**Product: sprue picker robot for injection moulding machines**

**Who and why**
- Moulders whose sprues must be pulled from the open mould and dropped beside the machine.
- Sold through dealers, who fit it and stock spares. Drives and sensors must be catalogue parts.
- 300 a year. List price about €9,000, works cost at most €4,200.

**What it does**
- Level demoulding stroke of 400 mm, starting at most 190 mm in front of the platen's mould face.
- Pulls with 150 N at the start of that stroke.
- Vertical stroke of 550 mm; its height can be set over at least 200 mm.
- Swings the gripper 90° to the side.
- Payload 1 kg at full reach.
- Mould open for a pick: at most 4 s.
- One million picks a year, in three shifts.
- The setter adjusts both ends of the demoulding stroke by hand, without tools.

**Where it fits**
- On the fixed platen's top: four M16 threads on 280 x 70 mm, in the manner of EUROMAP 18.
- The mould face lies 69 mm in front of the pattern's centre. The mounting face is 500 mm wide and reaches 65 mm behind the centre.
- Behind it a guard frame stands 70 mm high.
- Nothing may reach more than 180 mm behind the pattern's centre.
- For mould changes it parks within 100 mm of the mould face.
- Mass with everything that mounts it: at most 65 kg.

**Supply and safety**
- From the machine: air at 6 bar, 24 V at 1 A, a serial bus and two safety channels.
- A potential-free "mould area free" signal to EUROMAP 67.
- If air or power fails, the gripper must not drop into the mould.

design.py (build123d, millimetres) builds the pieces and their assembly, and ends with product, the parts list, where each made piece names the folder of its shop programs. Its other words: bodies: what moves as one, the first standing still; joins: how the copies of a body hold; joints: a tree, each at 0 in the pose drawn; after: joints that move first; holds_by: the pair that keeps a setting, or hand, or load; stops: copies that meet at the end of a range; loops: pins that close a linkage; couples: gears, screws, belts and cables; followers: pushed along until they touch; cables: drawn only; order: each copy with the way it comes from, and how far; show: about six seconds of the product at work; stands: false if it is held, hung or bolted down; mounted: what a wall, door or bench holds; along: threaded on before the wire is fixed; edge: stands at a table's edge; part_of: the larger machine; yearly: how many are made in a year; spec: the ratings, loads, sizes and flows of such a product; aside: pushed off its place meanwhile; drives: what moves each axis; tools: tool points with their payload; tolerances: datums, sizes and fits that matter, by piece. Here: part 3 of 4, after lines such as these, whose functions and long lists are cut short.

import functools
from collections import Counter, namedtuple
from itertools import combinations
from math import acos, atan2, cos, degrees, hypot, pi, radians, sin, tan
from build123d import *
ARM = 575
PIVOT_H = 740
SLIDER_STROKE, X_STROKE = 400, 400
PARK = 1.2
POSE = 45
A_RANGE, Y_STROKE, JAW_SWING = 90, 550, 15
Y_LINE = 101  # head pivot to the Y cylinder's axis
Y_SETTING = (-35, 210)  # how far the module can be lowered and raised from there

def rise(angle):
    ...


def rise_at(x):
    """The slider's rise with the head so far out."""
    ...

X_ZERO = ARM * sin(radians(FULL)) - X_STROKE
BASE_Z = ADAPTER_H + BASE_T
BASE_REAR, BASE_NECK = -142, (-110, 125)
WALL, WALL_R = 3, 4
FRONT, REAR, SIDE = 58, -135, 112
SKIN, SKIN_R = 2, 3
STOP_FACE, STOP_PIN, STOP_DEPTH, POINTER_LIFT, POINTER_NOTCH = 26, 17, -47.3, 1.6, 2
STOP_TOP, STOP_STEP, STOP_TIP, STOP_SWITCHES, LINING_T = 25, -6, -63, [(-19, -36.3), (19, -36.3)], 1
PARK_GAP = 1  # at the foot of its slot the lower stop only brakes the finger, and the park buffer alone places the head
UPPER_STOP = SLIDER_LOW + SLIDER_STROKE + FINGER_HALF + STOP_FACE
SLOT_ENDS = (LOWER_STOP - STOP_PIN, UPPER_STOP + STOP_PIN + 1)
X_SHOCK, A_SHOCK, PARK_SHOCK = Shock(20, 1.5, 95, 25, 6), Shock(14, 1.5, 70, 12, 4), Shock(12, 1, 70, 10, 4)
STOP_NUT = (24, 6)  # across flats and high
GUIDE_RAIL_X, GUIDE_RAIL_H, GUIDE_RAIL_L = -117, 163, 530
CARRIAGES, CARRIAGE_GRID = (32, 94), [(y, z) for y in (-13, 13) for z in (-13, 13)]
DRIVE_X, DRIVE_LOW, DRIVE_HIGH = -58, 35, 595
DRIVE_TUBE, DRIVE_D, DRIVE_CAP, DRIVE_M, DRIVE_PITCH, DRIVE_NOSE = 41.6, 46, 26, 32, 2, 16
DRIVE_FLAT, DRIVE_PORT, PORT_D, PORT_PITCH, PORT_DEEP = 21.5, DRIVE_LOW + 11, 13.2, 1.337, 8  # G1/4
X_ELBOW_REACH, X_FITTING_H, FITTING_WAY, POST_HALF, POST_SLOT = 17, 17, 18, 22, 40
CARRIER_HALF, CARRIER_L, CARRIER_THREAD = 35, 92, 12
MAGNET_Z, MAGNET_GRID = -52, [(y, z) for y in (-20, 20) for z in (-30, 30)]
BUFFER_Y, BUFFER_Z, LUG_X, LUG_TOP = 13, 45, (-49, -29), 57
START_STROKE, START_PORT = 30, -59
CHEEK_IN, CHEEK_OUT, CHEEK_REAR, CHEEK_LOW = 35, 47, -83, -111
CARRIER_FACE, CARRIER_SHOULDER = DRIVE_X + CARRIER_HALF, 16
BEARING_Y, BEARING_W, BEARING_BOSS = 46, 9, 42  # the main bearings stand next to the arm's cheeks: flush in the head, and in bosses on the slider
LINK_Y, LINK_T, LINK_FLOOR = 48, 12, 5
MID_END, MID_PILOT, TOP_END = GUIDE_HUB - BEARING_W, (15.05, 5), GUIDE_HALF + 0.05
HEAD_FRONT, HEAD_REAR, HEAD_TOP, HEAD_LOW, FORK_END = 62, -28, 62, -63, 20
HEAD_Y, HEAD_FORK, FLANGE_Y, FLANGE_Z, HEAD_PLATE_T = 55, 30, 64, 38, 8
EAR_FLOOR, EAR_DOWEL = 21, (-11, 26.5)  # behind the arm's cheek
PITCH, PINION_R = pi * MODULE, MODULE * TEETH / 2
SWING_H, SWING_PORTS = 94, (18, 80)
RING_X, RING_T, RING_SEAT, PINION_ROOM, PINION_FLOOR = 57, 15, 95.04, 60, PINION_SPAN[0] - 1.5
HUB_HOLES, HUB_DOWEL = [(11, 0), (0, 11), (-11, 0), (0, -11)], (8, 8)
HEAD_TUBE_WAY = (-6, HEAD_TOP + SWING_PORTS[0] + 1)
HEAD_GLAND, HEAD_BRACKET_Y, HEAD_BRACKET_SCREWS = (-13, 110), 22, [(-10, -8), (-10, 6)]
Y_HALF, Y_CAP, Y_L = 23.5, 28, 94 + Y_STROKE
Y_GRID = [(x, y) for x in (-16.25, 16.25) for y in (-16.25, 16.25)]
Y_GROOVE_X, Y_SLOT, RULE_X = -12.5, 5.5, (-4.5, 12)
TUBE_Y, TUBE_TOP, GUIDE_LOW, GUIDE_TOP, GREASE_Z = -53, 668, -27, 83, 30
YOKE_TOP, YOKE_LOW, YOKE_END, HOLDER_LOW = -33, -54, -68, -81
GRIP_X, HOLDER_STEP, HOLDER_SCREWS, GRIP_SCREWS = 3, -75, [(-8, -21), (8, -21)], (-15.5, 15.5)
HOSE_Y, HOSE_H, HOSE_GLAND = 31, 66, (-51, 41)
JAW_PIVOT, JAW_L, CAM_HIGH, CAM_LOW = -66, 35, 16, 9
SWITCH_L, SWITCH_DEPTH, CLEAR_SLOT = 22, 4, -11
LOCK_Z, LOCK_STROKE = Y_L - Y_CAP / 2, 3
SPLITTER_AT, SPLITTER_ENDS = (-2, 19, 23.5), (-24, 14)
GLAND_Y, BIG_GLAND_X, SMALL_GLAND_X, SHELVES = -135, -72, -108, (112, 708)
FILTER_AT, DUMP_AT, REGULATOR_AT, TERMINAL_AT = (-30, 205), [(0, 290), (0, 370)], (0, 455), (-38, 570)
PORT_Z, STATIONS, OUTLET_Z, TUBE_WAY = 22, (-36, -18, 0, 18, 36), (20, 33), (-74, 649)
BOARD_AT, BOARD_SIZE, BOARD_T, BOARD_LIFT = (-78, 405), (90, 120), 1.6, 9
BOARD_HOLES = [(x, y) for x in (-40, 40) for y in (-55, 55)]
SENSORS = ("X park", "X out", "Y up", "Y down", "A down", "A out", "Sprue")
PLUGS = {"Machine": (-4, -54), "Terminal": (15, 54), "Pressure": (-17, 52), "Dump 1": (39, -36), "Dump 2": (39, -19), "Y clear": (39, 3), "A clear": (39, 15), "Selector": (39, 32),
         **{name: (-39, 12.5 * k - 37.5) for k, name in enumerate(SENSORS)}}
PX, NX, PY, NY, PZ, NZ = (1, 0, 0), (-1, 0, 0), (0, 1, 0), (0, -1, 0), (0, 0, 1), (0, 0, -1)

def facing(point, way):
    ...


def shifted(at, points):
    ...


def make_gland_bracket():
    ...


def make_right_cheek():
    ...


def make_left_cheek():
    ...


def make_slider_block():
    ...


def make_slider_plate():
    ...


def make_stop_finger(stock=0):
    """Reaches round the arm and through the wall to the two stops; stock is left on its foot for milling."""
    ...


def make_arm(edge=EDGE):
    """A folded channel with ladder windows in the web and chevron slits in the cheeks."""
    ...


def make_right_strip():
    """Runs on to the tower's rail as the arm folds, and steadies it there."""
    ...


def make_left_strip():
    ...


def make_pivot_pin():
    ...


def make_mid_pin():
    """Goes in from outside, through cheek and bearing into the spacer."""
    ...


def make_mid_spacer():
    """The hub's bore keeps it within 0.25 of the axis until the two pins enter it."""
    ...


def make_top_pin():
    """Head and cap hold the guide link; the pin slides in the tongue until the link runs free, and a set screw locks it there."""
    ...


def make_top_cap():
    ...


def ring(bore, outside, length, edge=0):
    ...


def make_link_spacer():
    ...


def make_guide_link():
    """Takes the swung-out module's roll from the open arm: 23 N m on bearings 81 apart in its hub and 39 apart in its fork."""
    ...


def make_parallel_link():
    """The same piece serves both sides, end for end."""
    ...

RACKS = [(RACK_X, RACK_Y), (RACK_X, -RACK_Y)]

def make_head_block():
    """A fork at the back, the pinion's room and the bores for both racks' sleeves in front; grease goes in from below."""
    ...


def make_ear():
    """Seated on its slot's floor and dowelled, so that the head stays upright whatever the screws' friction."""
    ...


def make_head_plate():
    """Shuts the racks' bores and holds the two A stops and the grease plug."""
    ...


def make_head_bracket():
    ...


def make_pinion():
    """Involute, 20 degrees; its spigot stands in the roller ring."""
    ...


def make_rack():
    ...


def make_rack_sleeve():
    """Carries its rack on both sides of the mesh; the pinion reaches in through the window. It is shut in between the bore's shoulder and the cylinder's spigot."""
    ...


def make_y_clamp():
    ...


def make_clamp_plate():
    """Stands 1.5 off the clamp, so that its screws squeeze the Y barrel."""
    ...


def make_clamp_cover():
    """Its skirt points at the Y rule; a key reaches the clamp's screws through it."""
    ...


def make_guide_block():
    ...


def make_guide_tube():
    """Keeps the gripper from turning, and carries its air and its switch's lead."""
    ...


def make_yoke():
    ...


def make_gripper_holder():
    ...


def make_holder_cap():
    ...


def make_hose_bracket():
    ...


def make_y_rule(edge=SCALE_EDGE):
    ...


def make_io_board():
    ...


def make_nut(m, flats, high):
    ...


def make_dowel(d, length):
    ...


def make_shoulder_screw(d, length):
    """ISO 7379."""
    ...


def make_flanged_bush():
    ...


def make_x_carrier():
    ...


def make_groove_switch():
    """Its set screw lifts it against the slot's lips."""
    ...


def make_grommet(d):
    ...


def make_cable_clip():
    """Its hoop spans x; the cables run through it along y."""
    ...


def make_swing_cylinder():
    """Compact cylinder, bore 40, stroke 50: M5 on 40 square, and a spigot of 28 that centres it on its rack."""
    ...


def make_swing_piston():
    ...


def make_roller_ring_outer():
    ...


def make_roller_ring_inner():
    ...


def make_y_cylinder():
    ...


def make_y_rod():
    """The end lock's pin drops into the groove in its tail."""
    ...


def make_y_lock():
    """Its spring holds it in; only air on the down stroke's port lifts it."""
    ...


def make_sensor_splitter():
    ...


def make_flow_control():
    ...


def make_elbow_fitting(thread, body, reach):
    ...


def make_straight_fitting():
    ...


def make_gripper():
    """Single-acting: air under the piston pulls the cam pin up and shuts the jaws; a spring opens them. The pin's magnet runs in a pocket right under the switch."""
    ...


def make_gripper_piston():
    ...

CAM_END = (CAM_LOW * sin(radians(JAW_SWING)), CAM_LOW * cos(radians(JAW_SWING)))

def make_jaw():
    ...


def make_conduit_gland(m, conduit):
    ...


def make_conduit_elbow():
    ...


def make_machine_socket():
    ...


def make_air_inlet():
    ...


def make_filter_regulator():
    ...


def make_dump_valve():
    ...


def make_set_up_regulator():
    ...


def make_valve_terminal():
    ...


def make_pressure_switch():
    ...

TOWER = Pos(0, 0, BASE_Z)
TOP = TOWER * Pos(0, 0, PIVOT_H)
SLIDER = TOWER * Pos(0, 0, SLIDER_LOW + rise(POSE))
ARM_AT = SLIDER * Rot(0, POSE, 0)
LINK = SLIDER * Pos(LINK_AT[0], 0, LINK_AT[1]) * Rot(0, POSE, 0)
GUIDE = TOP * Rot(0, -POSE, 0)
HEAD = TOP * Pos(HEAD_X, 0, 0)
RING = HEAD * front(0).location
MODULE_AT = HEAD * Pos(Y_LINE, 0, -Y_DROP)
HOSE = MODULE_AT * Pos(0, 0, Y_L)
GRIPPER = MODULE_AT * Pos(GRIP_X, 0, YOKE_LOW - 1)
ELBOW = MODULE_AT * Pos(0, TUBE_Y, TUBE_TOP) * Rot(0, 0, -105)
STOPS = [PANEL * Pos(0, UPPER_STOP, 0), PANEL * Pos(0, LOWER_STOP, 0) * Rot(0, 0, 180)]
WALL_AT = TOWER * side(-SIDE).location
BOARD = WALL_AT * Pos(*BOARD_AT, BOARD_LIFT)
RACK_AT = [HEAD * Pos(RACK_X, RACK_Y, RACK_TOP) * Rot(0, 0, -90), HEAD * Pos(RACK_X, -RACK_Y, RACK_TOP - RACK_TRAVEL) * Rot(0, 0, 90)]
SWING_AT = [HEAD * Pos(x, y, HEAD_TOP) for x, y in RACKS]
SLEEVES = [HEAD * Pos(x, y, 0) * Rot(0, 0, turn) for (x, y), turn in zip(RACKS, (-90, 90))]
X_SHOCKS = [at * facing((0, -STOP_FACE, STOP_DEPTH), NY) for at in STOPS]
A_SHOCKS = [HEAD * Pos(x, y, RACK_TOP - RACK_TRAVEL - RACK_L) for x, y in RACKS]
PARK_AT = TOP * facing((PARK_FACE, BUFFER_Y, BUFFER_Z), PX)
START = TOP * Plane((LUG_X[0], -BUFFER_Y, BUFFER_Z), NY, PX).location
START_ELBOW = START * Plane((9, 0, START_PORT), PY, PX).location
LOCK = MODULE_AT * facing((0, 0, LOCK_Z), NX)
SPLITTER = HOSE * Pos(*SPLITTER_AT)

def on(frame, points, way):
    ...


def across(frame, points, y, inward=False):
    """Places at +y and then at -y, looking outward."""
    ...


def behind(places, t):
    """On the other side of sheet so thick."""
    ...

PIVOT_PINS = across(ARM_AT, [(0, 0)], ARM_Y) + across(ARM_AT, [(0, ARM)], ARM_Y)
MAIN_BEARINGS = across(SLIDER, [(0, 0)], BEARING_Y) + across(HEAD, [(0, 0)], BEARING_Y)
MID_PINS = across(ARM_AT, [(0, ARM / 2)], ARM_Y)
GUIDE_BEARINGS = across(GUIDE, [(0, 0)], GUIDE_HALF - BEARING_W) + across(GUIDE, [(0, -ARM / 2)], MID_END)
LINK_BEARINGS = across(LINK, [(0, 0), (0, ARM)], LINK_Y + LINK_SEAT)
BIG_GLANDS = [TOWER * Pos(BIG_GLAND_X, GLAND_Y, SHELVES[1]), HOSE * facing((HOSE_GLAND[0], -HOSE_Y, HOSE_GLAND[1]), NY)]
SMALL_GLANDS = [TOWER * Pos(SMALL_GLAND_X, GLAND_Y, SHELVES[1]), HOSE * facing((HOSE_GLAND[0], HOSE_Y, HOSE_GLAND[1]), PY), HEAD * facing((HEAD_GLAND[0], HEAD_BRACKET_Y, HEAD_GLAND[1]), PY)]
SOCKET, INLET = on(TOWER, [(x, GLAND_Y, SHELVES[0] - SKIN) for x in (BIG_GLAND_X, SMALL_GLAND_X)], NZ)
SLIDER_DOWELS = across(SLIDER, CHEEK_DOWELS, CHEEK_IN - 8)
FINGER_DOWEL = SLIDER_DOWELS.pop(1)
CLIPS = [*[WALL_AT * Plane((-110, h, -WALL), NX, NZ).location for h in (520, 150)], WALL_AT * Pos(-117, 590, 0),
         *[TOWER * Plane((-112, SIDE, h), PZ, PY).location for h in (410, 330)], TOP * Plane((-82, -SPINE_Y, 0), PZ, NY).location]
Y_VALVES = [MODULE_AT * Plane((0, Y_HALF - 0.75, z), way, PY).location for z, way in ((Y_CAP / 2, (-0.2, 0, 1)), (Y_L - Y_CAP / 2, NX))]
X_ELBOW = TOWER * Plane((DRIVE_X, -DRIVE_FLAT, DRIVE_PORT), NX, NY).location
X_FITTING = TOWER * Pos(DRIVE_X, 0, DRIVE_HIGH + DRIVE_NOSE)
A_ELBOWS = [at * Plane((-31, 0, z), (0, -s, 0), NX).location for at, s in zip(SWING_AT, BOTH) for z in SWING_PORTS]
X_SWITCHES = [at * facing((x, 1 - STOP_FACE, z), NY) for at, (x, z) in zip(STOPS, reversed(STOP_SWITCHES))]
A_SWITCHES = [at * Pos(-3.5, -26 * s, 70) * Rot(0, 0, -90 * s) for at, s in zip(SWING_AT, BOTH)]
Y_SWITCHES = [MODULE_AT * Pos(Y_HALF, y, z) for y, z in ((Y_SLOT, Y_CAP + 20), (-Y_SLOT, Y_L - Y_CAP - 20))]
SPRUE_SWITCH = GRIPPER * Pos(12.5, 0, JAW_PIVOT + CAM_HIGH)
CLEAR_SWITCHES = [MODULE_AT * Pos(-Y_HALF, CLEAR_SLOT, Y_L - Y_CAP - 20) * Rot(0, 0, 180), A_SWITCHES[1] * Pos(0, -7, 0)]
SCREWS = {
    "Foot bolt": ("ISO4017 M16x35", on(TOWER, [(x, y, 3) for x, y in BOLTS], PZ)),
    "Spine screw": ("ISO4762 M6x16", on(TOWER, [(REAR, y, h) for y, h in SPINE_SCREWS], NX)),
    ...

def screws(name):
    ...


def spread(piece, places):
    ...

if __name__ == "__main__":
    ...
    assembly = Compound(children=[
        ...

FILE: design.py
        SLIDER * Pos(DRIVE_X, 0, MAGNET_Z) * make_x_carrier(),  # X cylinder carrier-1
        X_ELBOW * make_elbow_fitting(PORT_D, 13, X_ELBOW_REACH),  # X elbow-1
        X_FITTING * make_straight_fitting(),  # X fitting-1
        SLIDER * make_slider_plate(),  # Slider plate-1
        *screws("Carriage screw"),  # Carriage screw
        SLIDER * make_slider_block(),  # Slider block-1
        *spread(make_shoulder_screw(8, CARRIER_SHOULDER), on(SLIDER, [(CARRIER_FACE + CARRIER_SHOULDER, y, MAGNET_Z + z) for y, z in MAGNET_GRID], PX)),  # Carrier screw
        SLIDER * make_right_cheek(),  # Right cheek-1
        SLIDER * make_left_cheek(),  # Left cheek-1
        *spread(make_dowel(5, 16), SLIDER_DOWELS),  # Cheek dowel
        FINGER_DOWEL * make_dowel(5, 28),  # Finger dowel-1
        *screws("Cheek screw"),  # Cheek screw
        *screws("Plate screw"),  # Plate screw
        SLIDER * make_stop_finger(),  # Stop finger-1
        *screws("Finger screw"),  # Finger screw
        *screws("Long finger screw"),  # Long finger screw
        *spread(ring(20.45, 32, BEARING_W), MAIN_BEARINGS),  # Main bearing outer
        *spread(ring(15, 20.4, BEARING_W), MAIN_BEARINGS),  # Main bearing inner
        ARM_AT * make_arm(),  # Arm-1
        ARM_AT * make_right_strip(),  # Right strip-1
        ARM_AT * make_left_strip(),  # Left strip-1
        *screws("Strip screw"),  # Strip screw
        *spread(make_pivot_pin(), PIVOT_PINS),  # Pivot pin
        *screws("Pivot screw"),  # Pivot screw

        ARM_AT * facing((0, 0, ARM / 2), PY) * make_mid_spacer(),  # Mid spacer-1
        *spread(make_mid_pin(), MID_PINS),  # Mid pin
        *screws("Mid screw"),  # Mid screw
        GUIDE * make_guide_link(),  # Guide link-1
        *spread(ring(20.45, 32, BEARING_W), GUIDE_BEARINGS),  # Guide bearing outer
        *spread(ring(15, 20.4, BEARING_W), GUIDE_BEARINGS),  # Guide bearing inner
        TOP * facing((0, 0, 0), PY) * make_top_pin(),  # Top pin-1
        TOP * facing((0, TOP_END, 0), PY) * make_top_cap(),  # Top cap-1
        *screws("Top screw"),  # Top screw
        *screws("Top set screw"),  # Top set screw
        *spread(make_parallel_link(), [LINK * Pos(0, LINK_Y, 0), LINK * Pos(0, -LINK_Y, ARM) * Rot(180, 0, 0)]),  # Parallel link
        *spread(ring(15.15, 26, 8), LINK_BEARINGS),  # Link bearing outer
        *spread(ring(10, 15.1, 8), LINK_BEARINGS),  # Link bearing inner
        *spread(make_link_spacer(), across(LINK, [(0, 0), (0, ARM)], CHEEK_OUT)),  # Link spacer
        *spread(make_shoulder_screw(10, 12), across(LINK, [(0, 0), (0, ARM)], LINK_Y + LINK_T)),  # Shoulder screw
        HEAD * make_head_block(),  # Head block-1
        *spread(make_ear(), [HEAD * Pos(0, y, 0) for y in (CHEEK_OUT, -CHEEK_IN)]),  # Ear
        *spread(make_dowel(5, 16), across(HEAD, [EAR_DOWEL], HEAD_Y - 16)),  # Ear dowel
        *screws("Ear screw"),  # Ear screw
        HEAD * make_head_plate(),  # Head plate-1
        *screws("Head plate screw"),  # Head plate screw
        *screws("Swing grease plug"),  # Swing grease plug
        HEAD * make_head_bracket(),  # Head bracket-1
        *screws("Head bracket screw"),  # Head bracket screw
        *spread(make_swing_cylinder(), SWING_AT),  # Swing cylinder
        *spread(make_swing_piston(), RACK_AT),  # Swing piston
        *screws("Swing cylinder screw"),  # Swing cylinder screw
        *spread(make_elbow_fitting(5, 9, 9.5), A_ELBOWS),  # A elbow
        *spread(make_groove_switch(), A_SWITCHES),  # A switch
        *spread(make_rack(), RACK_AT),  # Rack
        *spread(make_rack_sleeve(), SLEEVES),  # Rack sleeve
        RING * make_pinion(),  # Pinion-1
        RING * Pos(0, 0, RING_X) * make_roller_ring_outer(),  # Roller ring outer-1
        RING * Pos(0, 0, RING_X) * make_roller_ring_inner(),  # Roller ring inner-1
        *screws("Ring screw"),  # Ring screw
        RING * Pos(*HUB_DOWEL, RING_X - 3) * make_dowel(5, 16),  # Hub dowel-1
        HEAD * make_y_clamp(),  # Y clamp-1
        *screws("Hub screw"),  # Hub screw
        HEAD * make_clamp_plate(),  # Clamp plate-1
        *screws("Clamp screw"),  # Clamp screw
        HEAD * make_clamp_cover(),  # Clamp cover-1
        *screws("Clamp cover screw"),  # Clamp cover screw
        MODULE_AT * make_y_cylinder(),  # Y cylinder-1
        MODULE_AT * make_y_rod(),  # Y rod-1
        LOCK * make_y_lock(),  # Y lock-1
        MODULE_AT * Plane((0, Y_HALF - 0.9, 0), NX, PY).location * make_y_rule(),  # Y rule-1
        *spread(make_flow_control(), Y_VALVES),  # Flow control
        *spread(make_groove_switch(), Y_SWITCHES),  # Y switch
        *spread(make_groove_switch(), CLEAR_SWITCHES),  # Clear switch
        MODULE_AT * make_guide_block(),  # Guide block-1
        *screws("Guide block screw"),  # Guide block screw
        *screws("Grease plug"),  # Grease plug
        *spread(make_flanged_bush(), on(MODULE_AT, [(0, TUBE_Y, GUIDE_TOP)], PZ) + on(MODULE_AT, [(0, TUBE_Y, GUIDE_LOW)], NZ)),  # Guide bush
        MODULE_AT * Pos(0, TUBE_Y, 0) * make_guide_tube(),  # Guide tube-1
        ELBOW * make_conduit_elbow(),  # Conduit elbow-1
        MODULE_AT * make_yoke(),  # Yoke-1
        MODULE_AT * Pos(0, 0, YOKE_TOP) * make_nut(10, 16, 5),  # Rod nut-1
        *screws("Tube set screw"),  # Tube set screw
        MODULE_AT * make_gripper_holder(),  # Gripper holder-1
        *screws("Holder screw"),  # Holder screw
        MODULE_AT * make_holder_cap(),  # Holder cap-1
        *screws("Gripper screw"),  # Gripper screw
        GRIPPER * make_gripper(),  # Gripper-1
        GRIPPER * make_gripper_piston(),  # Gripper piston-1
        *spread(make_jaw(), [GRIPPER * Pos(0, 0, JAW_PIVOT) * Rot(0, 0, turn) for turn in (0, 180)]),  # Jaw
        SPRUE_SWITCH * make_groove_switch(),  # Sprue switch-1
        *screws("Switch screw"),  # Switch screw
        HOSE * make_hose_bracket(),  # Hose bracket-1
        *screws("Hose bracket screw"),  # Hose bracket screw
        SPLITTER * make_sensor_splitter(),  # Sensor splitter-1
        *screws("Splitter screw"),  # Splitter screw
        *spread(make_conduit_gland(25, 28.5), BIG_GLANDS),  # Large gland
        *spread(make_conduit_gland(20, 21.2), SMALL_GLANDS),  # Small gland
        *spread(make_nut(25, 30, 4), behind(BIG_GLANDS[:1], SKIN) + behind(BIG_GLANDS[1:], WALL) + behind([SOCKET], SKIN)),  # Large lock nut
        *spread(make_nut(20, 24, 3.5), behind(SMALL_GLANDS[:1], SKIN) + behind(SMALL_GLANDS[1:], WALL) + behind([INLET], SKIN)),  # Small lock nut
        *spread(make_gland_bracket(), [TOWER * Pos(0, 0, h) for h in SHELVES]),  # Gland bracket
        *screws("Shelf screw"),  # Shelf screw
        SOCKET * make_machine_socket(),  # Machine socket-1
        INLET * make_air_inlet(),  # Air inlet-1
        WALL_AT * Pos(*FILTER_AT) * make_filter_regulator(),  # Filter regulator-1
        *spread(make_dump_valve(), [WALL_AT * Pos(*at) for at in DUMP_AT]),  # Dump valve
        WALL_AT * Pos(*REGULATOR_AT) * make_set_up_regulator(),  # Set-up regulator-1
        WALL_AT * Pos(*TERMINAL_AT) * make_valve_terminal(),  # Valve terminal-1
        WALL_AT * Pos(*TERMINAL_AT) * facing((-30, -45, PORT_Z), NY) * make_pressure_switch(),  # Pressure switch-1
        *screws("Valve screw"),  # Valve screw
        WALL_AT * Pos(*TUBE_WAY) * make_grommet(22),  # Grommet-1
        HEAD * facing((HEAD_TUBE_WAY[0], HEAD_BRACKET_Y, HEAD_TUBE_WAY[1]), PY) * make_grommet(11),  # Small grommet-1
        *spread(make_cable_clip(), CLIPS),  # Cable clip
        BOARD * make_io_board(),  # IO board-1
        *spread(ring(3, 4.2, BOARD_LIFT + WALL), on(BOARD, [(x, y, -BOARD_LIFT - WALL) for x, y in BOARD_HOLES], PZ)),  # Board standoff
        *screws("Board screw"),  # Board screw
    ])

# ======== The product


def of(name, *numbers):
    """Copies by name; with no numbers, all of a kind of screw."""
    return [f"{name}-{k}" for k in numbers or range(1, len(SCREWS[name][1]) + 1)]


def one(*names):
    return [f"{name}-1" for name in names]


def two(*names):
    return [copy for name in names for copy in of(name, 1, 2)]


def every(*names):
    return [copy for name in names for copy in of(name)]


def at(frame, *point):
    return [round(v, 4) for v in (frame * Pos(*point)).position]


def toward(frame, way=PZ):
    return [round(v, 6) for v in (Location((0, 0, 0), frame.orientation) * Pos(way)).position]


def put(copies, way=PZ, travel=60, frame=TOWER):
    return {"put": [copies] if isinstance(copies, str) else copies, "from": toward(frame, way), "travel": travel}


def drive_in(*names):
    """Steps that put screws in along their own axes."""
    steps = {}
    for name in names:
        for copy, place in zip(of(name), SCREWS[name][1]):
            steps.setdefault((name, *toward(place)), put([], PZ, int(SCREWS[name][0].split("x")[1]) + 2, place))["put"].append(copy)
    return list(steps.values())


def seat(name, places, numbers, travel=14, way=PZ):
    return [put(f"{name}-{k}", way, travel, places[k - 1]) for k in numbers]


def bearings(name, places, numbers, travel=20):
    return [put([f"{name} outer-{k}", f"{name} inner-{k}"], PZ, travel, places[k - 1]) for k in numbers]


def group(name, *steps):
    return {"group": name, "steps": list(steps)}


def made(name, material, finish, *threads):
    return {name: {"folder": name.lower().replace(" ", "_"), "material": material, "finish": finish, **({"threads": list(threads)} if threads else {})}}


def thread(male, d, pitch, a, b):
    return {"male": male, "d": d, "pitch": pitch, "from": list(a), "to": list(b)}


def bought(what, finish, material, grams, *threads):
    return {"bought": what, "finish": finish, "material": material, "grams": grams, **({"threads": list(threads)} if threads else {})}


def route(body, frame, *points):
    """Points (x, y, z, heading) of a cable on one body."""
    return [[body, at(frame, x, y, z), toward(frame, Vector(heading).normalized())] for x, y, z, heading in points]


def within(points, u, v):
    """The same way, u and v off the conduit's middle."""
    def moved(place, heading):
        across_it = (Vector(1, 1, 0) - heading * heading.dot(Vector(1, 1, 0))).normalized()
        return [round(c, 3) for c in place + across_it * u + heading.cross(across_it) * v]
    return [[body, moved(Vector(place), Vector(heading)), heading] for body, place, heading in points]


def cable(d, finish, *routes):
    return {"d": d, "finish": finish, "through": [point for points in routes for point in points]}


STEEL, STRONG, ALU, SHEET, TOUGH = "mild steel S235", "structural steel S355", "aluminium 6061-T6", "aluminium 5052-H32", "alloy steel 42CrMo4"
DARK, BLACK, GREEN, BRIGHT = "#41464c paint", "#2a2d31 paint", "#9ad435 paint", "aluminium"
X_UNIT, RAIL_UNIT = "magnetically coupled rodless pneumatic cylinder, bore 40, stroke 410, coupling holds 920 N", "profile rail size 15 x 530 with two ball carriages"
A_UNIT, Y_UNIT = "compact pneumatic cylinder with magnet, bore 40, stroke 50", "ISO 15552 pneumatic cylinder with magnet, air cushions and spring-applied end lock, bore 32, stroke 550"
GRIP_UNIT, RING_UNIT = "sprue gripper with single-acting pneumatic cylinder and magnet on its cam pin, bore 16, shank 20", "crossed roller bearing RU66, 35 x 95 x 15, sealed"
SHOCK_UNIT = "adjustable hydraulic shock absorber M20 x 1.5, stroke 25, 60 J, with stop collar"
SWING_SHOCK_UNIT = "hydraulic shock absorber for slow, heavy loads, M14 x 1.5, stroke 12, 31 J, 1.5 kN of thrust, with stop collar"
PARK_UNIT = "hydraulic shock absorber M12 x 1, stroke 10, 18 J, return spring 3 N, with stop collar"
START_UNIT = "single-acting pneumatic cylinder with return spring, bore 16, stroke 30, nose M10 x 1"
TO_PARK, TO_ZERO, TO_FULL = rise(PARK) - rise(POSE), rise_at(X_ZERO) - rise(POSE), SLIDER_STROKE - rise(POSE)
Plunger = namedtuple("Plunger", "body copy host pusher place range")
PLUNGERS = [Plunger("upper plunger", "Shock plunger-1", "upper stop", "Stop finger-1", X_SHOCKS[0], [-X_SHOCK.stroke, 0]),
            Plunger("lower plunger", "Shock plunger-2", "lower stop", "Stop finger-1", X_SHOCKS[1], [-X_SHOCK.stroke, 0]),
            Plunger("swing plunger", "Swing plunger-1", "head", "Rack-1", A_SHOCKS[0], [-A_SHOCK.stroke, 0]),
            Plunger("return plunger", "Swing plunger-2", "head", "Rack-2", A_SHOCKS[1], [0, A_SHOCK.stroke]),
            Plunger("park plunger", "Park plunger-1", "frame", "Head block-1", PARK_AT, [-PARK_SHOCK.stroke, 0])]

# Supply: 24 V, 1 A from the moulding machine through the machine socket, fused on the board; a regulator there makes 5 V, 30 mA for the logic and the RS-485 link.
# Stop circuit: the machine's two safety channels (24 V, 65 mA each) feed one dump valve each, past the logic; the spool monitors go back to the machine.
# Mould area free, after EUROMAP 67: two potential-free reed contacts in parallel (Y right up, or A swung out) go to the machine on two cores of their own, past the logic.
# Coils, 24 V, 45 mA each, on the board's eight MOSFETs: X in, X out with the start cylinder, A down and out (both A valves), Y up and down and the gripper by the terminal's cable; the set-up selector by its own lead.
# Sensors, 24 V PNP, 10 mA each, on the board's eight inputs: two each for X, A and Y, the sprue switch and the pressure switch, each by its own three-core lead.
# Air, 6 bar (3.5 in set-up, where A swings only with Y up): inlet, filter regulator, both dump valves and the set-up regulator in series, then the terminal.
# At a stop the X valve vents both sides, but a counterbalance valve keeps 0.45 bar under the piston: the slider stays where it is, and its stops can be loosened. The lowering line pilots that valve open.
# Pilot check valves hold A and Y until their bleed buttons are pressed, and the end lock holds the raised ram without air.
# A valve's first outlet moves its axis out. The racks run against each other, so A out feeds the right cylinder's cap end and the left one's rod end, and A down the other two.
# The conduits are long enough for X right out, A at 90 and the Y module at its highest, with bends of three diameters.
CONDUIT, TUBE, LEAD, LEAD_D = "black plastic", "#2f6fd0 plastic", "black rubber", 2.6
wall = functools.partial(route, "frame", WALL_AT)
tower = functools.partial(route, "frame", TOWER)
head = functools.partial(route, "head", HEAD)
hose = functools.partial(route, "module", HOSE)
module = functools.partial(route, "module", MODULE_AT)
ram = functools.partial(route, "ram", MODULE_AT)
GLAND_Z, PLUG_Z, SLOT_X = -GLAND_Y - SIDE, BOARD_LIFT + BOARD_T + 4, Y_HALF - 2.5
MAIN_WAY = (route("frame", BIG_GLANDS[0], (0, 0, -11, PZ), (0, 0, 9, PZ), (0, 0, 50, PZ)) + tower((75, -300, 950, (8, -8, 3))) + hose((-175, -420, 50, (5, 0, 1)))
            + route("module", BIG_GLANDS[1], (0, 0, 70, NZ), (0, 0, 9, NZ), (0, 0, -11, NZ)))
RAM_WAY = (route("frame", SMALL_GLANDS[0], (0, 0, -11, PZ), (0, 0, 9, PZ), (0, 0, 50, PZ)) + tower((65, -335, 920, (8, -8, 2))) + ram((-145, -445, 672, (4, 0, 1)))
           + route("ram", ELBOW, (80, 0, 38, NX), (25, 0, 38, NX), (16, 0, 38, NX), (0, 0, 22, NZ)) + ram((0, TUBE_Y, TUBE_TOP - 20, NZ), (0, TUBE_Y, YOKE_LOW - 5, NZ)))
HEAD_WAY = (route("module", SMALL_GLANDS[1], (0, 0, -11, PZ), (0, 0, 9, PZ), (0, 0, 50, PZ)) + hose((-70, 170, 15, (-3, 10, -3)), (-135, 290, -80, (-3, 1, -15)), (-140, 225, -175, (1, -6, -2)))
            + route("head", SMALL_GLANDS[2], (0, 0, 55, NZ), (0, 0, 9, NZ), (0, 0, -11, NZ)))


def outlet(station, row):
    return wall((TERMINAL_AT[0] + STATIONS[station], TERMINAL_AT[1] + 53, OUTLET_Z[row], PY))


def plug(name):
    return BOARD_AT[0] + PLUGS[name][0], BOARD_AT[1] + PLUGS[name][1]


def clipped(k, way=1, x=0, z=4.2):
    """Through that cable clip."""
    return route("frame", CLIPS[k - 1], *[(x, y * way, z, (0, way, 0)) for y in (-6, 6)])


def riser(name):
    """From a sensor's plug up the wall, through a clip, to the glands."""
    (x, h), k = plug(name), ("Y clear", "A clear", *SENSORS[2:]).index(name)
    z, side_x = 50 - 3 * k, plug(SENSORS[0])[0]
    return (wall((x, h, PLUG_Z, PZ), (x, h + z - PLUG_Z, z, PY if x == side_x else (-1, 1, 0)), (side_x, 500, z, PY)) + clipped(3, 1, 3 * (k % 4 - 1.5), 5.7 - 3 * (k // 4))
            + wall((side_x + 8, 650, z - 15, PY)))


def inlet(fitting, body, reach, gap=9.5):
    return route(body, fitting, (gap, 0, reach, NX))


def x_lead(name, stop, way):
    """Round the back of the tower, with a hanging loop for the stop's travel."""
    (x, start), tail = plug(name), Vector(at(X_SWITCHES[stop], 0, 0, -64)) - Vector(0, 0, BASE_Z)
    h = CLIPS[3 + stop].position.Z - BASE_Z
    return cable(LEAD_D, LEAD, wall((x, start, PLUG_Z, PZ), (x - 11, start, PLUG_Z + 11, NX)),
                 tower((-145, -112, start, PY), (-145, -60, start, PY), (-145, 100, h, PY)), clipped(4 + stop), tower((-70, tail.Y, h + 40 * way, (0, 0, way))),
                 route(("upper stop", "lower stop")[stop], TOWER, (tail.X - 44, tail.Y, tail.Z, (0, 0, way)), (tail.X - 22, tail.Y, tail.Z + 22 * way, PX), (*tail, (0, 0, -way))))


def coil_lead(name, valve, h):
    return cable(3.5, LEAD, wall((*plug(name), PLUG_Z, PZ), (plug(name)[0] + 4, (plug(name)[1] + h) / 2, 45, (0.5, (h - plug(name)[1]) / 20, 0.5)), (valve[0] - 11, h, 52, PX)))


CABLES = [
    cable(28.5, CONDUIT, MAIN_WAY[1:-1]), cable(21.2, CONDUIT, RAM_WAY[1:7]), cable(21.2, CONDUIT, HEAD_WAY[1:-1]),
    cable(8, TUBE, route("frame", INLET, (0, 0, -16, NZ)), wall((SMALL_GLAND_X, FILTER_AT[1] - 28, PORT_Z, PY), (FILTER_AT[0] - 28, FILTER_AT[1], PORT_Z, PX))),
    cable(6, TUBE, wall((FILTER_AT[0], FILTER_AT[1] - 83, PORT_Z, NY), (FILTER_AT[0] - 8, 45, 9, (-1, -3, -0.3)), (-80, 8, 6, NX), (BASE_REAR, 3, 6, NX))),  # the filter's drain
    *[cable(8, TUBE, wall((0, low, PORT_Z, PY), (0, high, PORT_Z, PY)))
      for low, high in ((FILTER_AT[1] + 20, DUMP_AT[0][1] - 28), (DUMP_AT[0][1] + 28, DUMP_AT[1][1] - 28), (DUMP_AT[1][1] + 28, REGULATOR_AT[1] - 36), (REGULATOR_AT[1] + 36, TERMINAL_AT[1] - 53))],
    cable(6, TUBE, outlet(0, 0), wall((TUBE_WAY[0], TUBE_WAY[1] - 4, -1.5, NZ), (-86, 615, -27, (-1, -2, 0))), clipped(1, -1), clipped(2, -1),
          tower((-108, -103, 90, NZ), (-108, -65, DRIVE_PORT, PY)), inlet(X_ELBOW, "frame", X_ELBOW_REACH)),
    cable(6, TUBE, outlet(0, 1), wall((TUBE_WAY[0], TUBE_WAY[1] + 4, -1.5, NZ)), tower((-90, -82, 680, (-1, 0, 1)), (-112, -54, PIVOT_H, PY)), clipped(6, -1),
          tower((DRIVE_X + 2, -29.5, PIVOT_H - 20, NZ)), route("frame", X_FITTING, (0, 0, X_FITTING_H + 5, NZ), (0, 0, X_FITTING_H, NZ))),
    cable(6, TUBE, outlet(3, 0), within(MAIN_WAY, 3.2, 6), hose((-52, 6, 10, (-1, 2, -5)), (-45, 27, -11, (3, 3, -1))), inlet(Y_VALVES[1], "module", 11, 22)),
    cable(6, TUBE, outlet(3, 1), within(MAIN_WAY, -3.2, 6), hose((-61, 6, 8, (0, 1, -4)), (-42, 27, -40, (3, 1, -4)), (Y_GROOVE_X, 30, -85, NZ), (Y_GROOVE_X, 20, -125, NZ)),
          module((Y_GROOVE_X, 20, 100, NZ), (Y_GROOVE_X + 2, 30, 62, (0.5, 1, -5))), inlet(Y_VALVES[0], "module", 11, 22)),
    *[cable(4, TUBE, outlet(station, row), within(MAIN_WAY, u, 0), within(HEAD_WAY, *place), head(*turn), inlet(A_ELBOWS[port], "head", 9.5))
      for station, row, u, place, turn, port in ((1, 1, -2.1, (-2.1, -2.1), [(-10, -4, 94, NZ)], 0), (1, 0, -6.3, (-2.1, 2.1), [(-10, -5, 127, PZ)], 1),
                                                 (2, 0, 2.1, (2.1, -2.1), [], 2), (2, 1, 6.3, (2.1, 2.1), [], 3))],
    cable(4, TUBE, outlet(4, 0), wall((-40, 660, 42, NX), (-80, 664, 36, (-4, 1, -1))), within(RAM_WAY, 1.6, 0), route("ram", GRIPPER, (0, -22, -37, PY))),
    cable(4, TUBE, outlet(4, 1), wall((-30, 668, 48, NX), (TUBE_WAY[0] - 5.5, TUBE_WAY[1], 14, NZ), (TUBE_WAY[0] - 5.5, TUBE_WAY[1], -5, NZ)),
          tower((-108, -88, 680, (-1, 0.5, 2)), (-112, -55, PIVOT_H + 16, (0, 3, 1))), inlet(START_ELBOW, "frame", 9.5)),
    cable(7, LEAD, wall((BIG_GLAND_X, SHELVES[0] + 10, GLAND_Z, PY), (-92, 195, 40, PY), (-92, 255, 40, PY), (*shifted(plug("Machine"), [(0, -6)])[0], PLUG_Z, PY))),
    cable(6, LEAD, wall((*shifted(plug("Terminal"), [(0, 6)])[0], PLUG_Z, PY), (TERMINAL_AT[0] + 4, TERMINAL_AT[1] - 55, PORT_Z, PY))),
    cable(LEAD_D, LEAD, wall((*plug("Pressure"), PLUG_Z, PZ), (plug("Pressure")[0] + 8, plug("Pressure")[1] + 10, 28, (1, 1, 0)), (TERMINAL_AT[0] - 30, TERMINAL_AT[1] - 75, PORT_Z, PY))),
    coil_lead("Dump 1", DUMP_AT[0], DUMP_AT[0][1]), coil_lead("Dump 2", DUMP_AT[1], DUMP_AT[1][1] - 4), coil_lead("Selector", REGULATOR_AT, REGULATOR_AT[1] - 8),
    x_lead("X out", 0, 1), x_lead("X park", 1, -1),
    *[lead for name, u, y, switch in (("Y down", 1.5, Y_SLOT, Y_SWITCHES[0]), ("Y up", 4.5, -Y_SLOT, Y_SWITCHES[1])) for lead in (
        cable(LEAD_D, LEAD, riser(name), within(MAIN_WAY, u, -4.5), route("module", SPLITTER, (SPLITTER_ENDS[0], y / 2, 0, PX))),
        cable(LEAD_D, LEAD, route("module", SPLITTER, (SPLITTER_ENDS[1], y / 2, 0, PX)), hose((27 + y / 3, 11 + y / 2, 21, (0, -3, -1)), (SLOT_X, y, 5, NZ), (SLOT_X, y, -5, NZ)),
              route("module", switch, (-2.5, 0, SWITCH_L / 2, NZ))))],
    cable(LEAD_D, LEAD, riser("Y clear"), within(MAIN_WAY, 1.5, -7.5), hose((-42, -2, 18, (0.3, 0, -1)), (-27, CLEAR_SLOT, -12, (1, 0, -4))), route("module", CLEAR_SWITCHES[0], (-2.5, 0, SWITCH_L / 2, NZ))),
    *[cable(LEAD_D, LEAD, riser(name), within(MAIN_WAY, *main), within(HEAD_WAY, w, v), head((-13 + w, -2, 128, PZ), (-2, 4 * s, 160 + v, (1, 0, 1)), (20 + v, 10 * s, 170 + v, (3, s, 0))),
            route("head", switch, (-2.5, 0, SWING_H - 68, NZ), (-2.5, 0, SWITCH_L / 2, NZ)))
      for name, main, w, v, s, switch in (("A down", (-1.5, -4.5), 5.5, 0, 1, A_SWITCHES[0]), ("A out", (-4.5, -4.5), -5.5, 0, -1, A_SWITCHES[1]), ("A clear", (-1.5, -7.5), 0, 5.5, -1, CLEAR_SWITCHES[1]))],
    cable(LEAD_D, LEAD, riser("Sprue"), within(RAM_WAY, -2, 0), ram((8, -32, -85, (1, 5, 0)), (GRIP_X + 10, -10, -85, PY)), route("ram", SPRUE_SWITCH, (-2.5, 0, SWITCH_L / 2, NZ))),
]

product = {
    "name": "Pneumatic swivel-arm sprue picker robot",
    "yearly": 300,
    "pieces": {
        **made("Adapter", ALU, DARK), **made("Base plate", STEEL, DARK), **made("Tower front", STEEL, DARK), **made("Tower back", STEEL, DARK), **made("Stop rail", STEEL, DARK),
        **made("X scale", SHEET, GREEN), **made("Left wing", SHEET, DARK), **made("Right cover", SHEET, GREEN), **made("Left cover", SHEET, GREEN), **made("Rear cover", SHEET, BLACK),
        **made("Sliding rail", "stainless steel 304", "stainless steel"), **made("Gland bracket", SHEET, BRIGHT), **made("Stop pointer", ALU, BLACK),
        **made("Spine", ALU, BLACK), **made("Top bracket", ALU, BLACK, *[thread(False, m, 1, *[(x, y, BUFFER_Z) for x in LUG_X]) for m, y in ((PARK_SHOCK.m, BUFFER_Y), (10, -BUFFER_Y))]),
        **made("Cylinder foot", ALU, BRIGHT), **made("Right cheek", ALU, BLACK), **made("Left cheek", ALU, BLACK),
        **made("Slider block", ALU, BLACK), **made("Slider plate", ALU, BLACK), **made("Stop finger", STRONG, "zinc steel"), **made("Arm", STEEL, DARK),
        **made("Right strip", "acetal (POM)", "#4a4e52 plastic"), **made("Left strip", "acetal (POM)", "#4a4e52 plastic"), **made("Pivot pin", "stainless steel 303", "stainless steel"),
        **made("Mid pin", "stainless steel 303", "stainless steel"), **made("Top cap", ALU, BRIGHT), **made("Mid spacer", ALU, BRIGHT), **made("Top pin", "stainless steel 303", "stainless steel"),
        **made("Link spacer", ALU, BRIGHT), **made("Guide link", ALU, BLACK), **made("Parallel link", ALU, DARK), **made("Head block", ALU, BRIGHT), **made("Ear", ALU, DARK),
        **made("Head bracket", STRONG, BLACK), **made("Pinion", TOUGH, "steel"), **made("Rack", TOUGH, "steel"), **made("Y clamp", ALU, BRIGHT),
        **made("Clamp plate", ALU, BRIGHT), **made("Clamp cover", SHEET, DARK), **made("Y rule", SHEET, GREEN), **made("Guide block", ALU, DARK),
        **made("Guide tube", ALU, "#3a342f paint"),  # hard anodised to this colour, not painted
        **made("Gripper holder", ALU, "#6c6f72 paint"), **made("Holder cap", ALU, "#6c6f72 paint"), **made("Hose bracket", STRONG, DARK),
        **made("Stop block", ALU, BRIGHT, *[thread(False, m, pitch, (x, STOP_TOP, z), (x, STOP_STEP, z)) for m, pitch, (x, z) in ((*X_SHOCK[:2], (0, STOP_DEPTH)), *[(8, 1, p) for p in STOP_SWITCHES])]),
        **made("Head plate", ALU, BLACK, *[thread(False, *A_SHOCK[:2], (x, y, HEAD_LOW), (x, y, HEAD_LOW - HEAD_PLATE_T)) for x, y in RACKS]),
        **made("Yoke", ALU, DARK, thread(False, 10, 1.25, (0, 0, YOKE_TOP), (0, 0, YOKE_LOW))), **made("IO board", "FR4", "green plastic"),
        **made("Wall rib", STEEL, DARK), **made("Cover standoff", STEEL, DARK), **made("Service door", SHEET, GREEN), **made("Rack sleeve", "phosphor bronze", "bronze"),
        **made("Stop lining", "phenolic laminate", "#3a3029 plastic"),
        **{name: {"bought": size} for name, (size, _) in SCREWS.items()},
        **{name: {"bought": size, "finish": "blackened steel"} for name, (size, _) in SCREWS.items() if "over screw" in name},
        **{name: {"bought": SCREWS[name][0], "finish": "zinc steel"} for name in ("Foot bolt", "Sliding rail screw", "Pivot screw", "Ring screw", "Clamp screw", "Grease plug", "Splitter screw")},
        "Foot washer": {"bought": "ISO7089 M16"}, "Press nut": {"bought": "CLINCH M5"}, "Small press nut": {"bought": "CLINCH M4"}, "Board standoff": {"bought": "STANDOFF M3x12"},
        "Stop pin": {"bought": "ISO2338 8x24"}, "Cheek dowel": {"bought": "ISO2338 5x16"}, "Hub dowel": {"bought": "ISO2338 5x16"}, "Ear dowel": {"bought": "ISO2338 5x16"},
        "Finger dowel": {"bought": "ISO2338 5x28"}, "Spine dowel": {"bought": "ISO2338 6x24"}, "Foot dowel": {"bought": "ISO2338 10x24"},
        "Shock nut": {"bought": "ISO4035 M14x1.5"}, "Park nut": {"bought": "ISO4035 M12x1"}, "Switch nut": {"bought": "ISO4035 M8x1"}, "Rod nut": {"bought": "ISO4035 M10x1.25"},
        **{f"{name} bearing {part}": {"bought": f"BEARING {size}"} for name, size in (("Main", 6002), ("Guide", 6002), ("Link", 6000)) for part in ("outer", "inner")},
        "Shoulder screw": bought("shoulder screw ISO 7379 10 x 12, M8, 12.9, thread lock", "steel", "steel", 22, thread(True, 8, 1.25, (0, 0, -12), (0, 0, -25))),
        "Carrier screw": bought("shoulder screw ISO 7379 8 x 16, M6, 12.9, thread lock", "steel", "steel", 13, thread(True, 6, 1, (0, 0, -CARRIER_SHOULDER), (0, 0, -CARRIER_SHOULDER - 11))),
        "Stop nut": bought("shock absorber lock nut M20 x 1.5, 24 across flats", "blackened steel", "steel", 9, thread(False, *X_SHOCK[:2], (0, 0, 0), (0, 0, STOP_NUT[1]))),
        "Cable clip": bought("self-adhesive cable clip, 20 x 20", "black plastic", "PA6", 1),
        "Guide bush": bought("flanged polymer plain bearing 20 x 23 x 21.5", "#c98d55 plastic", "PA6", 4),
        "Guide rail": bought(RAIL_UNIT, "steel", "steel", 660),
        "Rail carriage": bought(RAIL_UNIT, "steel", "steel", 150, *[thread(False, 4, 0.7, (24, y, z), (18, y, z)) for y, z in CARRIAGE_GRID]),
        "X cylinder": bought(X_UNIT, "stainless steel", "stainless steel", 1600, thread(True, DRIVE_M, DRIVE_PITCH, (0, 0, DRIVE_HIGH), (0, 0, DRIVE_HIGH + DRIVE_NOSE)),
                             thread(False, PORT_D, PORT_PITCH, *[(0, deep - DRIVE_FLAT, DRIVE_PORT) for deep in (0, PORT_DEEP)]),
                             thread(False, PORT_D, PORT_PITCH, *[(0, 0, DRIVE_HIGH + DRIVE_NOSE - deep) for deep in (0, PORT_DEEP)])),
        "X cylinder carrier": bought(X_UNIT, "#808285 paint", "aluminium", 1100, *[thread(False, 6, 1, (CARRIER_HALF, y, z), (CARRIER_HALF - CARRIER_THREAD, y, z)) for y, z in MAGNET_GRID]),
        "X elbow": bought("push-in elbow R1/4, tube 6", "black plastic", "PBT", 16, thread(True, PORT_D, PORT_PITCH, (0, 0, 0), (0, 0, -5))),
        "X fitting": bought("straight push-in fitting R1/4, tube 6", "steel", "brass", 14, thread(True, PORT_D, PORT_PITCH, (0, 0, 0), (0, 0, -5))),
        **{f"{name} elbow": bought("push-in elbow M5, tube 4", "black plastic", "PBT", 4, thread(True, 5, 0.8, (0, 0, 0), (0, 0, -5))) for name in ("A", "Start")},
        **{f"{name} absorber": bought(unit, "blackened steel", "steel", grams, thread(True, size.m, size.pitch, (0, 0, 0), (0, 0, 2 - size.length)))
           for name, unit, size, grams in (("Shock", SHOCK_UNIT, X_SHOCK, 165), ("Swing", SWING_SHOCK_UNIT, A_SHOCK, 60), ("Park", PARK_UNIT, PARK_SHOCK, 40))},
        **{f"{name} plunger": bought(unit, "steel", "steel", grams) for name, unit, grams in (("Shock", SHOCK_UNIT, 20), ("Swing", SWING_SHOCK_UNIT, 6), ("Park", PARK_UNIT, 5))},
        "Start cylinder": bought(START_UNIT, "stainless steel", "aluminium", 40, thread(True, 10, 1, (0, 0, 0), (0, 0, 12)), thread(False, 5, 0.8, (9, 0, START_PORT), (3, 0, START_PORT))),
        "Start rod": bought(START_UNIT, "steel", "steel", 20),

        "Clamp lever": bought("adjustable clamp lever 80 with a needle thrust collar, stud M8 x 25", "#55585c plastic", "PA6", 65, thread(True, 8, 1.25, (0, 0, 0), (0, 0, -25))),
        "X switch": bought("inductive position sensor M8 x 1, range 3, PNP, 24 V", "brass", "brass", 18, thread(True, 8, 1, (0, 0, 0), (0, 0, -60))),
        **{f"{name} switch": bought("magnetic position sensor for a 4 mm T-slot, PNP, 24 V", "black plastic", "PA6", 0.8, thread(False, 2, 0.4, (0, 0, -7), (-SWITCH_DEPTH, 0, -7))) for name in ("A", "Y", "Sprue")},
        "Clear switch": bought("reed switch for a 4 mm T-slot, potential-free contact, 24 V 0.5 A", "black plastic", "PA6", 0.8, thread(False, 2, 0.4, (0, 0, -7), (-SWITCH_DEPTH, 0, -7))),
        "Sensor splitter": bought("keyed M12 connector for two sensors, 8 pins, fixing thread M4", "steel", "brass", 25, thread(False, 4, 0.7, *[(0, HOSE_Y - WALL - SPLITTER_AT[1] - y, 0) for y in (0, 7)])),
        "Grommet": bought("rubber grommet for a 22 mm hole in 3 mm sheet", "black rubber", "rubber", 1.5),
        "Small grommet": bought("rubber grommet for an 11 mm hole in 3 mm sheet", "black rubber", "rubber", 0.6),
        "Swing cylinder": bought(A_UNIT, BRIGHT, "aluminium", 380, *[thread(False, 5, 0.8, (-31, 0, z), (-25, 0, z)) for z in SWING_PORTS]),
        "Swing piston": bought(A_UNIT, "steel", "steel", 170, thread(True, 8, 1.25, (0, 0, 0), (0, 0, -12))),
        "Roller ring outer": bought(RING_UNIT, "steel", "steel", 430), "Roller ring inner": bought(RING_UNIT, "steel", "steel", 190),
        "Y cylinder": bought(Y_UNIT, BRIGHT, "aluminium", 1400, *[thread(False, 6, 1, (x, y, a), (x, y, b)) for x, y in Y_GRID for a, b in ((0, 16), (Y_L, Y_L - 16))],
                             *[thread(False, 9.7, 0.907, (0, Y_HALF - 0.75, z), (0, Y_HALF - 9, z)) for z in (Y_CAP / 2, Y_L - Y_CAP / 2)]),
        "Y rod": bought(Y_UNIT, "chrome", "steel", 600, thread(True, 10, 1.25, (0, 0, -26), (0, 0, -48))),
        "Y lock": bought(Y_UNIT, "steel", "steel", 12),
        "Flow control": bought("banjo flow control G1/8, meter-out, tube 6", "black plastic", "brass", 35, thread(True, 9.7, 0.907, (0, 0, 0), (0, 0, -7))),
        "Gripper": bought(GRIP_UNIT, "#1673a3 plastic", "aluminium", 55), "Gripper piston": bought(GRIP_UNIT, "steel", "steel", 12), "Jaw": bought(GRIP_UNIT, "#1673a3 paint", "steel", 14),
        "Large gland": bought("conduit gland M25 x 1.5, NW 23", "black plastic", "PA6", 20, thread(True, 25, 1.5, (0, 0, 0), (0, 0, -10))),
        "Small gland": bought("conduit gland M20 x 1.5, NW 17", "black plastic", "PA6", 13, thread(True, 20, 1.5, (0, 0, 0), (0, 0, -10))),
        "Conduit elbow": bought("swivel conduit elbow M16 x 1.5, NW 17", "black plastic", "PA6", 45, thread(True, 16, 1.5, (0, 0, 0), (0, 0, -10))),
        "Large lock nut": bought("gland lock nut M25 x 1.5", "steel", "brass", 10, thread(False, 25, 1.5, (0, 0, 0), (0, 0, 4))),
        "Small lock nut": bought("gland lock nut M20 x 1.5", "steel", "brass", 6, thread(False, 20, 1.5, (0, 0, 0), (0, 0, 3.5))),
        "Machine socket": bought("keyed M23 panel connector, 12 pins, 8 A, thread M25 x 1.5", "steel", "brass", 70, thread(True, 25, 1.5, (0, 0, 0), (0, 0, -12))),
        "Air inlet": bought("push-in bulkhead M20 x 1.5, tube 8", "steel", "brass", 45, thread(True, 20, 1.5, (0, 0, 0), (0, 0, -12))),
        "Filter regulator": bought("air filter regulator with gauge and automatic drain, 0.5 to 8 bar, 5 micron", "#c9ccd0 plastic", "PA6", 250),
        "Dump valve": bought("3/2 solenoid dump valve with silencer and spool monitor, 24 V 1.5 W", "#c9ccd0 paint", "aluminium", 170),
        "Set-up regulator": bought("solenoid valve with two pressure regulators, 3.5 and 6 bar, 24 V 1 W", "#c9ccd0 paint", "aluminium", 220),
        "Valve terminal": bought("valve terminal, four exhaust-centre 5/3 and two 3/2 solenoid valves, two-way flow controls, three pilot check valve pairs with bleed buttons, "
                                 "one piloted counterbalance valve set to 0.45 bar, 24 V 1 W", "#c9ccd0 paint", "aluminium", 750, thread(False, 9.7, 0.907, (-30, -45, PORT_Z), (-30, -37, PORT_Z))),
        "Pressure switch": bought("pressure sensor G1/8, PNP, 24 V", "black plastic", "brass", 30, thread(True, 9.7, 0.907, (0, 0, 0), (0, 0, -7))),
    },
    "bodies": {
        "frame": one("Adapter"),
        # The carrier and its shoulder screws float a little in the slider block
        "slider": [*one("X cylinder carrier", "Slider plate", "Slider block", "Right cheek", "Left cheek", "Stop finger", "Finger dowel"), *two("Rail carriage", "Main bearing outer"), *of("Cheek dowel", 1, 2, 3),
                   *of("Carrier screw", 1, 2, 3, 4), *every("Carriage screw", "Cheek screw", "Plate screw", "Finger screw", "Long finger screw"), *of("Link bearing inner", 1, 3), *of("Link spacer", 1, 3), *of("Shoulder screw", 1, 3)],
        "arm": [*one("Arm", "Right strip", "Left strip", "Mid spacer"), *two("Mid pin"), *of("Pivot pin", 1, 2, 3, 4), *of("Main bearing inner", 1, 2, 3, 4),
                *of("Guide bearing inner", 3, 4), *every("Strip screw", "Pivot screw", "Mid screw")],
        "guide link": ["Guide link-1", *of("Guide bearing outer", 1, 2, 3, 4)],
        "right link": ["Parallel link-1", *of("Link bearing outer", 1, 2)],
        "left link": ["Parallel link-2", *of("Link bearing outer", 3, 4)],
        # The two A stops stand as set for 0 and 90 degrees; the outer one screws in 42.4 mm, for any swing down to none
        "head": [*one("Head block", "Head plate", "Head bracket", "Small grommet", "Roller ring outer"), *two("Ear", "Ear dowel", "Rack sleeve", "Swing cylinder", "Swing absorber", "A switch"),
                 *of("A elbow", 1, 2, 3, 4), "Clear switch-2", *of("Switch screw", 1, 2, 7), "Small gland-3", "Small lock nut-3",
                 *of("Main bearing outer", 3, 4), *two("Shock nut"), *of("Link bearing inner", 2, 4), *of("Link spacer", 2, 4), *of("Shoulder screw", 2, 4),
                 *every("Ear screw", "Head plate screw", "Swing grease plug", "Head bracket screw", "Swing cylinder screw", "Ring screw")],
        "right rack": ["Rack-1", "Swing piston-1"],
        "left rack": ["Rack-2", "Swing piston-2"],
        "swing": [*one("Pinion", "Roller ring inner", "Hub dowel", "Y clamp", "Clamp plate", "Clamp cover"), *every("Hub screw", "Clamp screw", "Clamp cover screw")],
        "module": [*one("Y cylinder", "Y rule", "Guide block", "Hose bracket", "Clear switch", "Sensor splitter"), *two("Flow control", "Y switch", "Guide bush"), *of("Switch screw", 3, 4, 6),
                   "Large gland-2", "Small gland-2", "Large lock nut-2", "Small lock nut-2", *every("Guide block screw", "Grease plug", "Hose bracket screw", "Splitter screw")],
        "ram": [*one("Y rod", "Guide tube", "Conduit elbow", "Yoke", "Rod nut", "Gripper holder", "Holder cap", "Gripper", "Sprue switch"), "Switch screw-5", *every("Tube set screw", "Holder screw", "Gripper screw")],
        "gripper piston": one("Gripper piston"), "right jaw": ["Jaw-1"], "left jaw": ["Jaw-2"], "drop lock": one("Y lock"), "start rod": one("Start rod"),
        **{body: [*[f"{name}-{k}" for name in ("Stop block", "Stop pointer", "Clamp lever", "Shock absorber", "Stop nut", "X switch", "Switch nut")], *of("Stop pin", 2 * k - 1, 2 * k), *of("Stop lining", k, k + 2)]
           for k, body in ((1, "upper stop"), (2, "lower stop"))},
        **{plunger.body: [plunger.copy] for plunger in PLUNGERS},
    },
    "joins": [
        # MAG fillet welds, stitched
        ["Tower front-1", "Base plate-1", "weld"], ["Tower back-1", "Base plate-1", "weld"], ["Tower front-1", "Tower back-1", "weld"], ["Stop rail-1", "Tower front-1", "weld"],
        *[[piece, "Tower back-1", "weld"] for piece in of("Wall rib", 1, 2, 3, 4) + of("Cover standoff", 1, 2, 3, 4, 5, 6)],
        ["X scale-1", "Tower front-1", "glue"], ["Y rule-1", "Y cylinder-1", "glue"], *[[f"Stop lining-{k}", host, "glue"] for k, host in enumerate(two("Stop block", "Stop pointer"), 1)],
        # Demountable retaining compound
        *[[pin, "Arm-1", "glue"] for pin in two("Mid pin")],
        *[[nut, cover, "press"] for cover, nuts in (("Right cover-1", (1, 2)), ("Left cover-1", (3, 4, *range(11, 15))), ("Tower front-1", range(5, 11))) for nut in of("Press nut", *nuts)],
        *[[nut, "Tower front-1", "press"] for nut in of("Small press nut", *range(1, 21))], *[[pin, "Head block-1", "press"] for pin in two("Ear dowel")],
        *[[f"Cable clip-{k}", host, "glue"] for k, host in enumerate(one(*3 * ["Tower front"], *2 * ["Tower back"], "Top bracket"), 1)],
        *[[post, "Tower front-1", "press"] for post in of("Board standoff", 1, 2, 3, 4)],
        *[[f"Stop pin-{k}", f"Stop block-{(k + 1) // 2}", "press"] for k in (1, 2, 3, 4)], *[[pin, "Slider block-1", "press"] for pin in of("Cheek dowel", 1, 2, 3) + one("Finger dowel")],
        *[[pin, "Spine-1", "press"] for pin in of("Spine dowel", 1, 2, 3)], *[[pin, "Adapter-1", "press"] for pin in two("Foot dowel")],
        ["Hub dowel-1", "Pinion-1", "press"], *[[bush, "Guide block-1", "press"] for bush in two("Guide bush")], *[[sleeve, "Head block-1", "press"] for sleeve in two("Rack sleeve")],
        *[[f"Main bearing outer-{k}", host, "press"] for k, host in enumerate(one("Right cheek", "Left cheek", "Head block", "Head block"), 1)],
        *[[f"Guide bearing outer-{k}", "Guide link-1", "press"] for k in (1, 2, 3, 4)],
        *[[f"Link bearing outer-{k}", f"Parallel link-{(k + 1) // 2}", "press"] for k in (1, 2, 3, 4)],
        ["Gripper-1", "Gripper holder-1", "clamp"], ["Gripper-1", "Holder cap-1", "clamp"],
    ],
    "joints": [
        {"name": "X", "type": "slide", "on": "frame", "moves": "slider", "at": at(SLIDER, GUIDE_RAIL_X + 12, 0, sum(CARRIAGES) / 2), "axis": PZ, "range": [TO_PARK, TO_FULL]},
        {"name": "arm pivot", "type": "hinge", "on": "slider", "moves": "arm", "at": at(SLIDER, 0, 0, 0), "axis": PY},
        {"name": "guide pivot", "type": "hinge", "on": "frame", "moves": "guide link", "at": at(TOP, 0, 0, 0), "axis": PY},
        {"name": "head pivot", "type": "hinge", "on": "arm", "moves": "head", "at": at(HEAD, 0, 0, 0), "axis": PY},
        *[{"name": f"{body} pivot", "type": "hinge", "on": "slider", "moves": body, "at": at(place, 0, 0, 4), "axis": PY} for body, place in (("right link", LINK_BEARINGS[0]), ("left link", LINK_BEARINGS[2]))],
        {"name": "A", "type": "hinge", "on": "head", "moves": "swing", "at": at(HEAD, RING_X + RING_T / 2, 0, 0), "axis": NX, "range": [0, A_RANGE]},
        *[{"name": body, "type": "slide", "on": "head", "moves": body, "at": at(place, 0, 0, 0), "axis": PZ} for body, place in zip(("right rack", "left rack"), RACK_AT)],
        {"name": "Y height", "type": "slide", "on": "swing", "moves": "module", "at": at(HEAD, Y_LINE, 0, 0), "axis": PZ, "range": list(Y_SETTING), "holds_by": ["Clamp plate-1", "Y cylinder-1"]},
        {"name": "Y", "type": "slide", "on": "module", "moves": "ram", "at": at(MODULE_AT, 0, 0, 0), "axis": NZ, "range": [0, Y_STROKE], "after": {"drop lock": LOCK_STROKE}},
        {"name": "drop lock", "type": "slide", "on": "module", "moves": "drop lock", "at": at(LOCK, 0, 0, 16), "axis": toward(LOCK), "range": [0, LOCK_STROKE], "holds_by": "load"},
        {"name": "start", "type": "slide", "on": "frame", "moves": "start rod", "at": at(START, 0, 0, 0), "axis": PX, "range": [0, START_STROKE]},
        {"name": "grip", "type": "slide", "on": "ram", "moves": "gripper piston", "at": at(GRIPPER, 0, 0, -12), "axis": NZ, "range": [0, CAM_HIGH - CAM_LOW]},
        *[{"name": body, "type": "hinge", "on": "ram", "moves": body, "at": at(GRIPPER, 0, 0, JAW_PIVOT), "axis": way} for body, way in (("right jaw", PX), ("left jaw", NX))],
        {"name": "upper stop", "type": "slide", "on": "frame", "moves": "upper stop", "at": at(STOPS[0], 0, 0, 0), "axis": PZ, "range": [TO_PARK - TO_FULL, SLOT_ENDS[1] - STOP_PIN - UPPER_STOP], "after": {"X": TO_PARK},
         "holds_by": ["Stop lining-1", "Stop rail-1"]},
        {"name": "lower stop", "type": "slide", "on": "frame", "moves": "lower stop", "at": at(STOPS[1], 0, 0, 0), "axis": PZ, "range": [0, TO_FULL - TO_PARK + PARK_GAP], "after": {"X": TO_FULL},
         "holds_by": ["Stop lining-2", "Stop rail-1"]},
        *[{"name": p.body, "type": "slide", "on": p.host, "moves": p.body, "at": at(p.place, 0, 0, 0), "axis": toward(p.place), "range": p.range} for p in PLUNGERS],
    ],
    "loops": [
        {"between": ["guide link", "arm"], "at": at(ARM_AT, 0, 0, ARM / 2), "axis": PY},
        *[{"between": [body, "head"], "at": at(place, 0, 0, 4), "axis": PY} for body, place in (("right link", LINK_BEARINGS[1]), ("left link", LINK_BEARINGS[3]))],
        *[{"between": [body, "gripper piston"], "type": "slot", "at": at(GRIPPER, 0, 0, JAW_PIVOT + CAM_HIGH), "axis": PX, "along": tuple(Vector(0, s * CAM_END[0], CAM_END[1] - CAM_HIGH).normalized())}
          for body, s in (("right jaw", 1), ("left jaw", -1))],
    ],
    "couples": [{"follows": body, "drive": "A", "ratio": s * radians(PINION_R), "between": [rack, "Pinion-1"]} for body, rack, s in (("right rack", "Rack-1", -1), ("left rack", "Rack-2", 1))],
    "followers": [{"joint": p.body, "between": [p.copy, p.pusher], "toward": 1} for p in PLUNGERS],
    "stops": [
        {"joint": "X", "at": TO_FULL, "between": ["Stop finger-1", "Shock absorber-1"]}, {"joint": "X", "at": TO_PARK, "between": ["Head block-1", "Park absorber-1"]},
        {"joint": "A", "at": A_RANGE, "between": ["Rack-1", "Swing absorber-1"]}, {"joint": "A", "at": 0, "between": ["Rack-2", "Swing absorber-2"]},
        *[{"joint": "Y", "at": end, "between": ["Y rod-1", "Y cylinder-1"]} for end in (0, Y_STROKE)],
    ],
    # At 6 bar, less a tenth for friction. X is sized for the sprue's pull at X = 0, its worst leverage.
    # The flow controls meter the slider, and the head gains speed as it comes in. An A stop takes 23 J of its 31, with Y out.
    "drives": [
        {"joint": "X", "by": ["X cylinder-1", "X cylinder carrier-1"], "rated": 679, "peak": 754, "speed": 500},
        {"joint": "A", "by": ["Swing cylinder-1", "Swing piston-1"], "rated": 33, "peak": 37, "speed": 120},  # one cylinder pushes with 754 N and the other pulls with 633, on the 27 mm pinion radius
        {"joint": "Y", "by": ["Y cylinder-1", "Y rod-1"], "rated": 370, "peak": 415, "speed": 1200},
        {"joint": "grip", "by": ["Gripper-1", "Gripper piston-1"], "rated": 90, "peak": 100, "speed": 140},
        {"joint": "start", "by": ["Start cylinder-1", "Start rod-1"], "rated": 95, "peak": 105, "speed": 300},  # carries the head from park to 4 degrees, where X draws it on
    ],
    "tools": [{"on": "Gripper-1", "at": at(GRIPPER, 0, 0, JAW_PIVOT - JAW_L + 10), "payload_kg": 1}],
    "cables": CABLES,
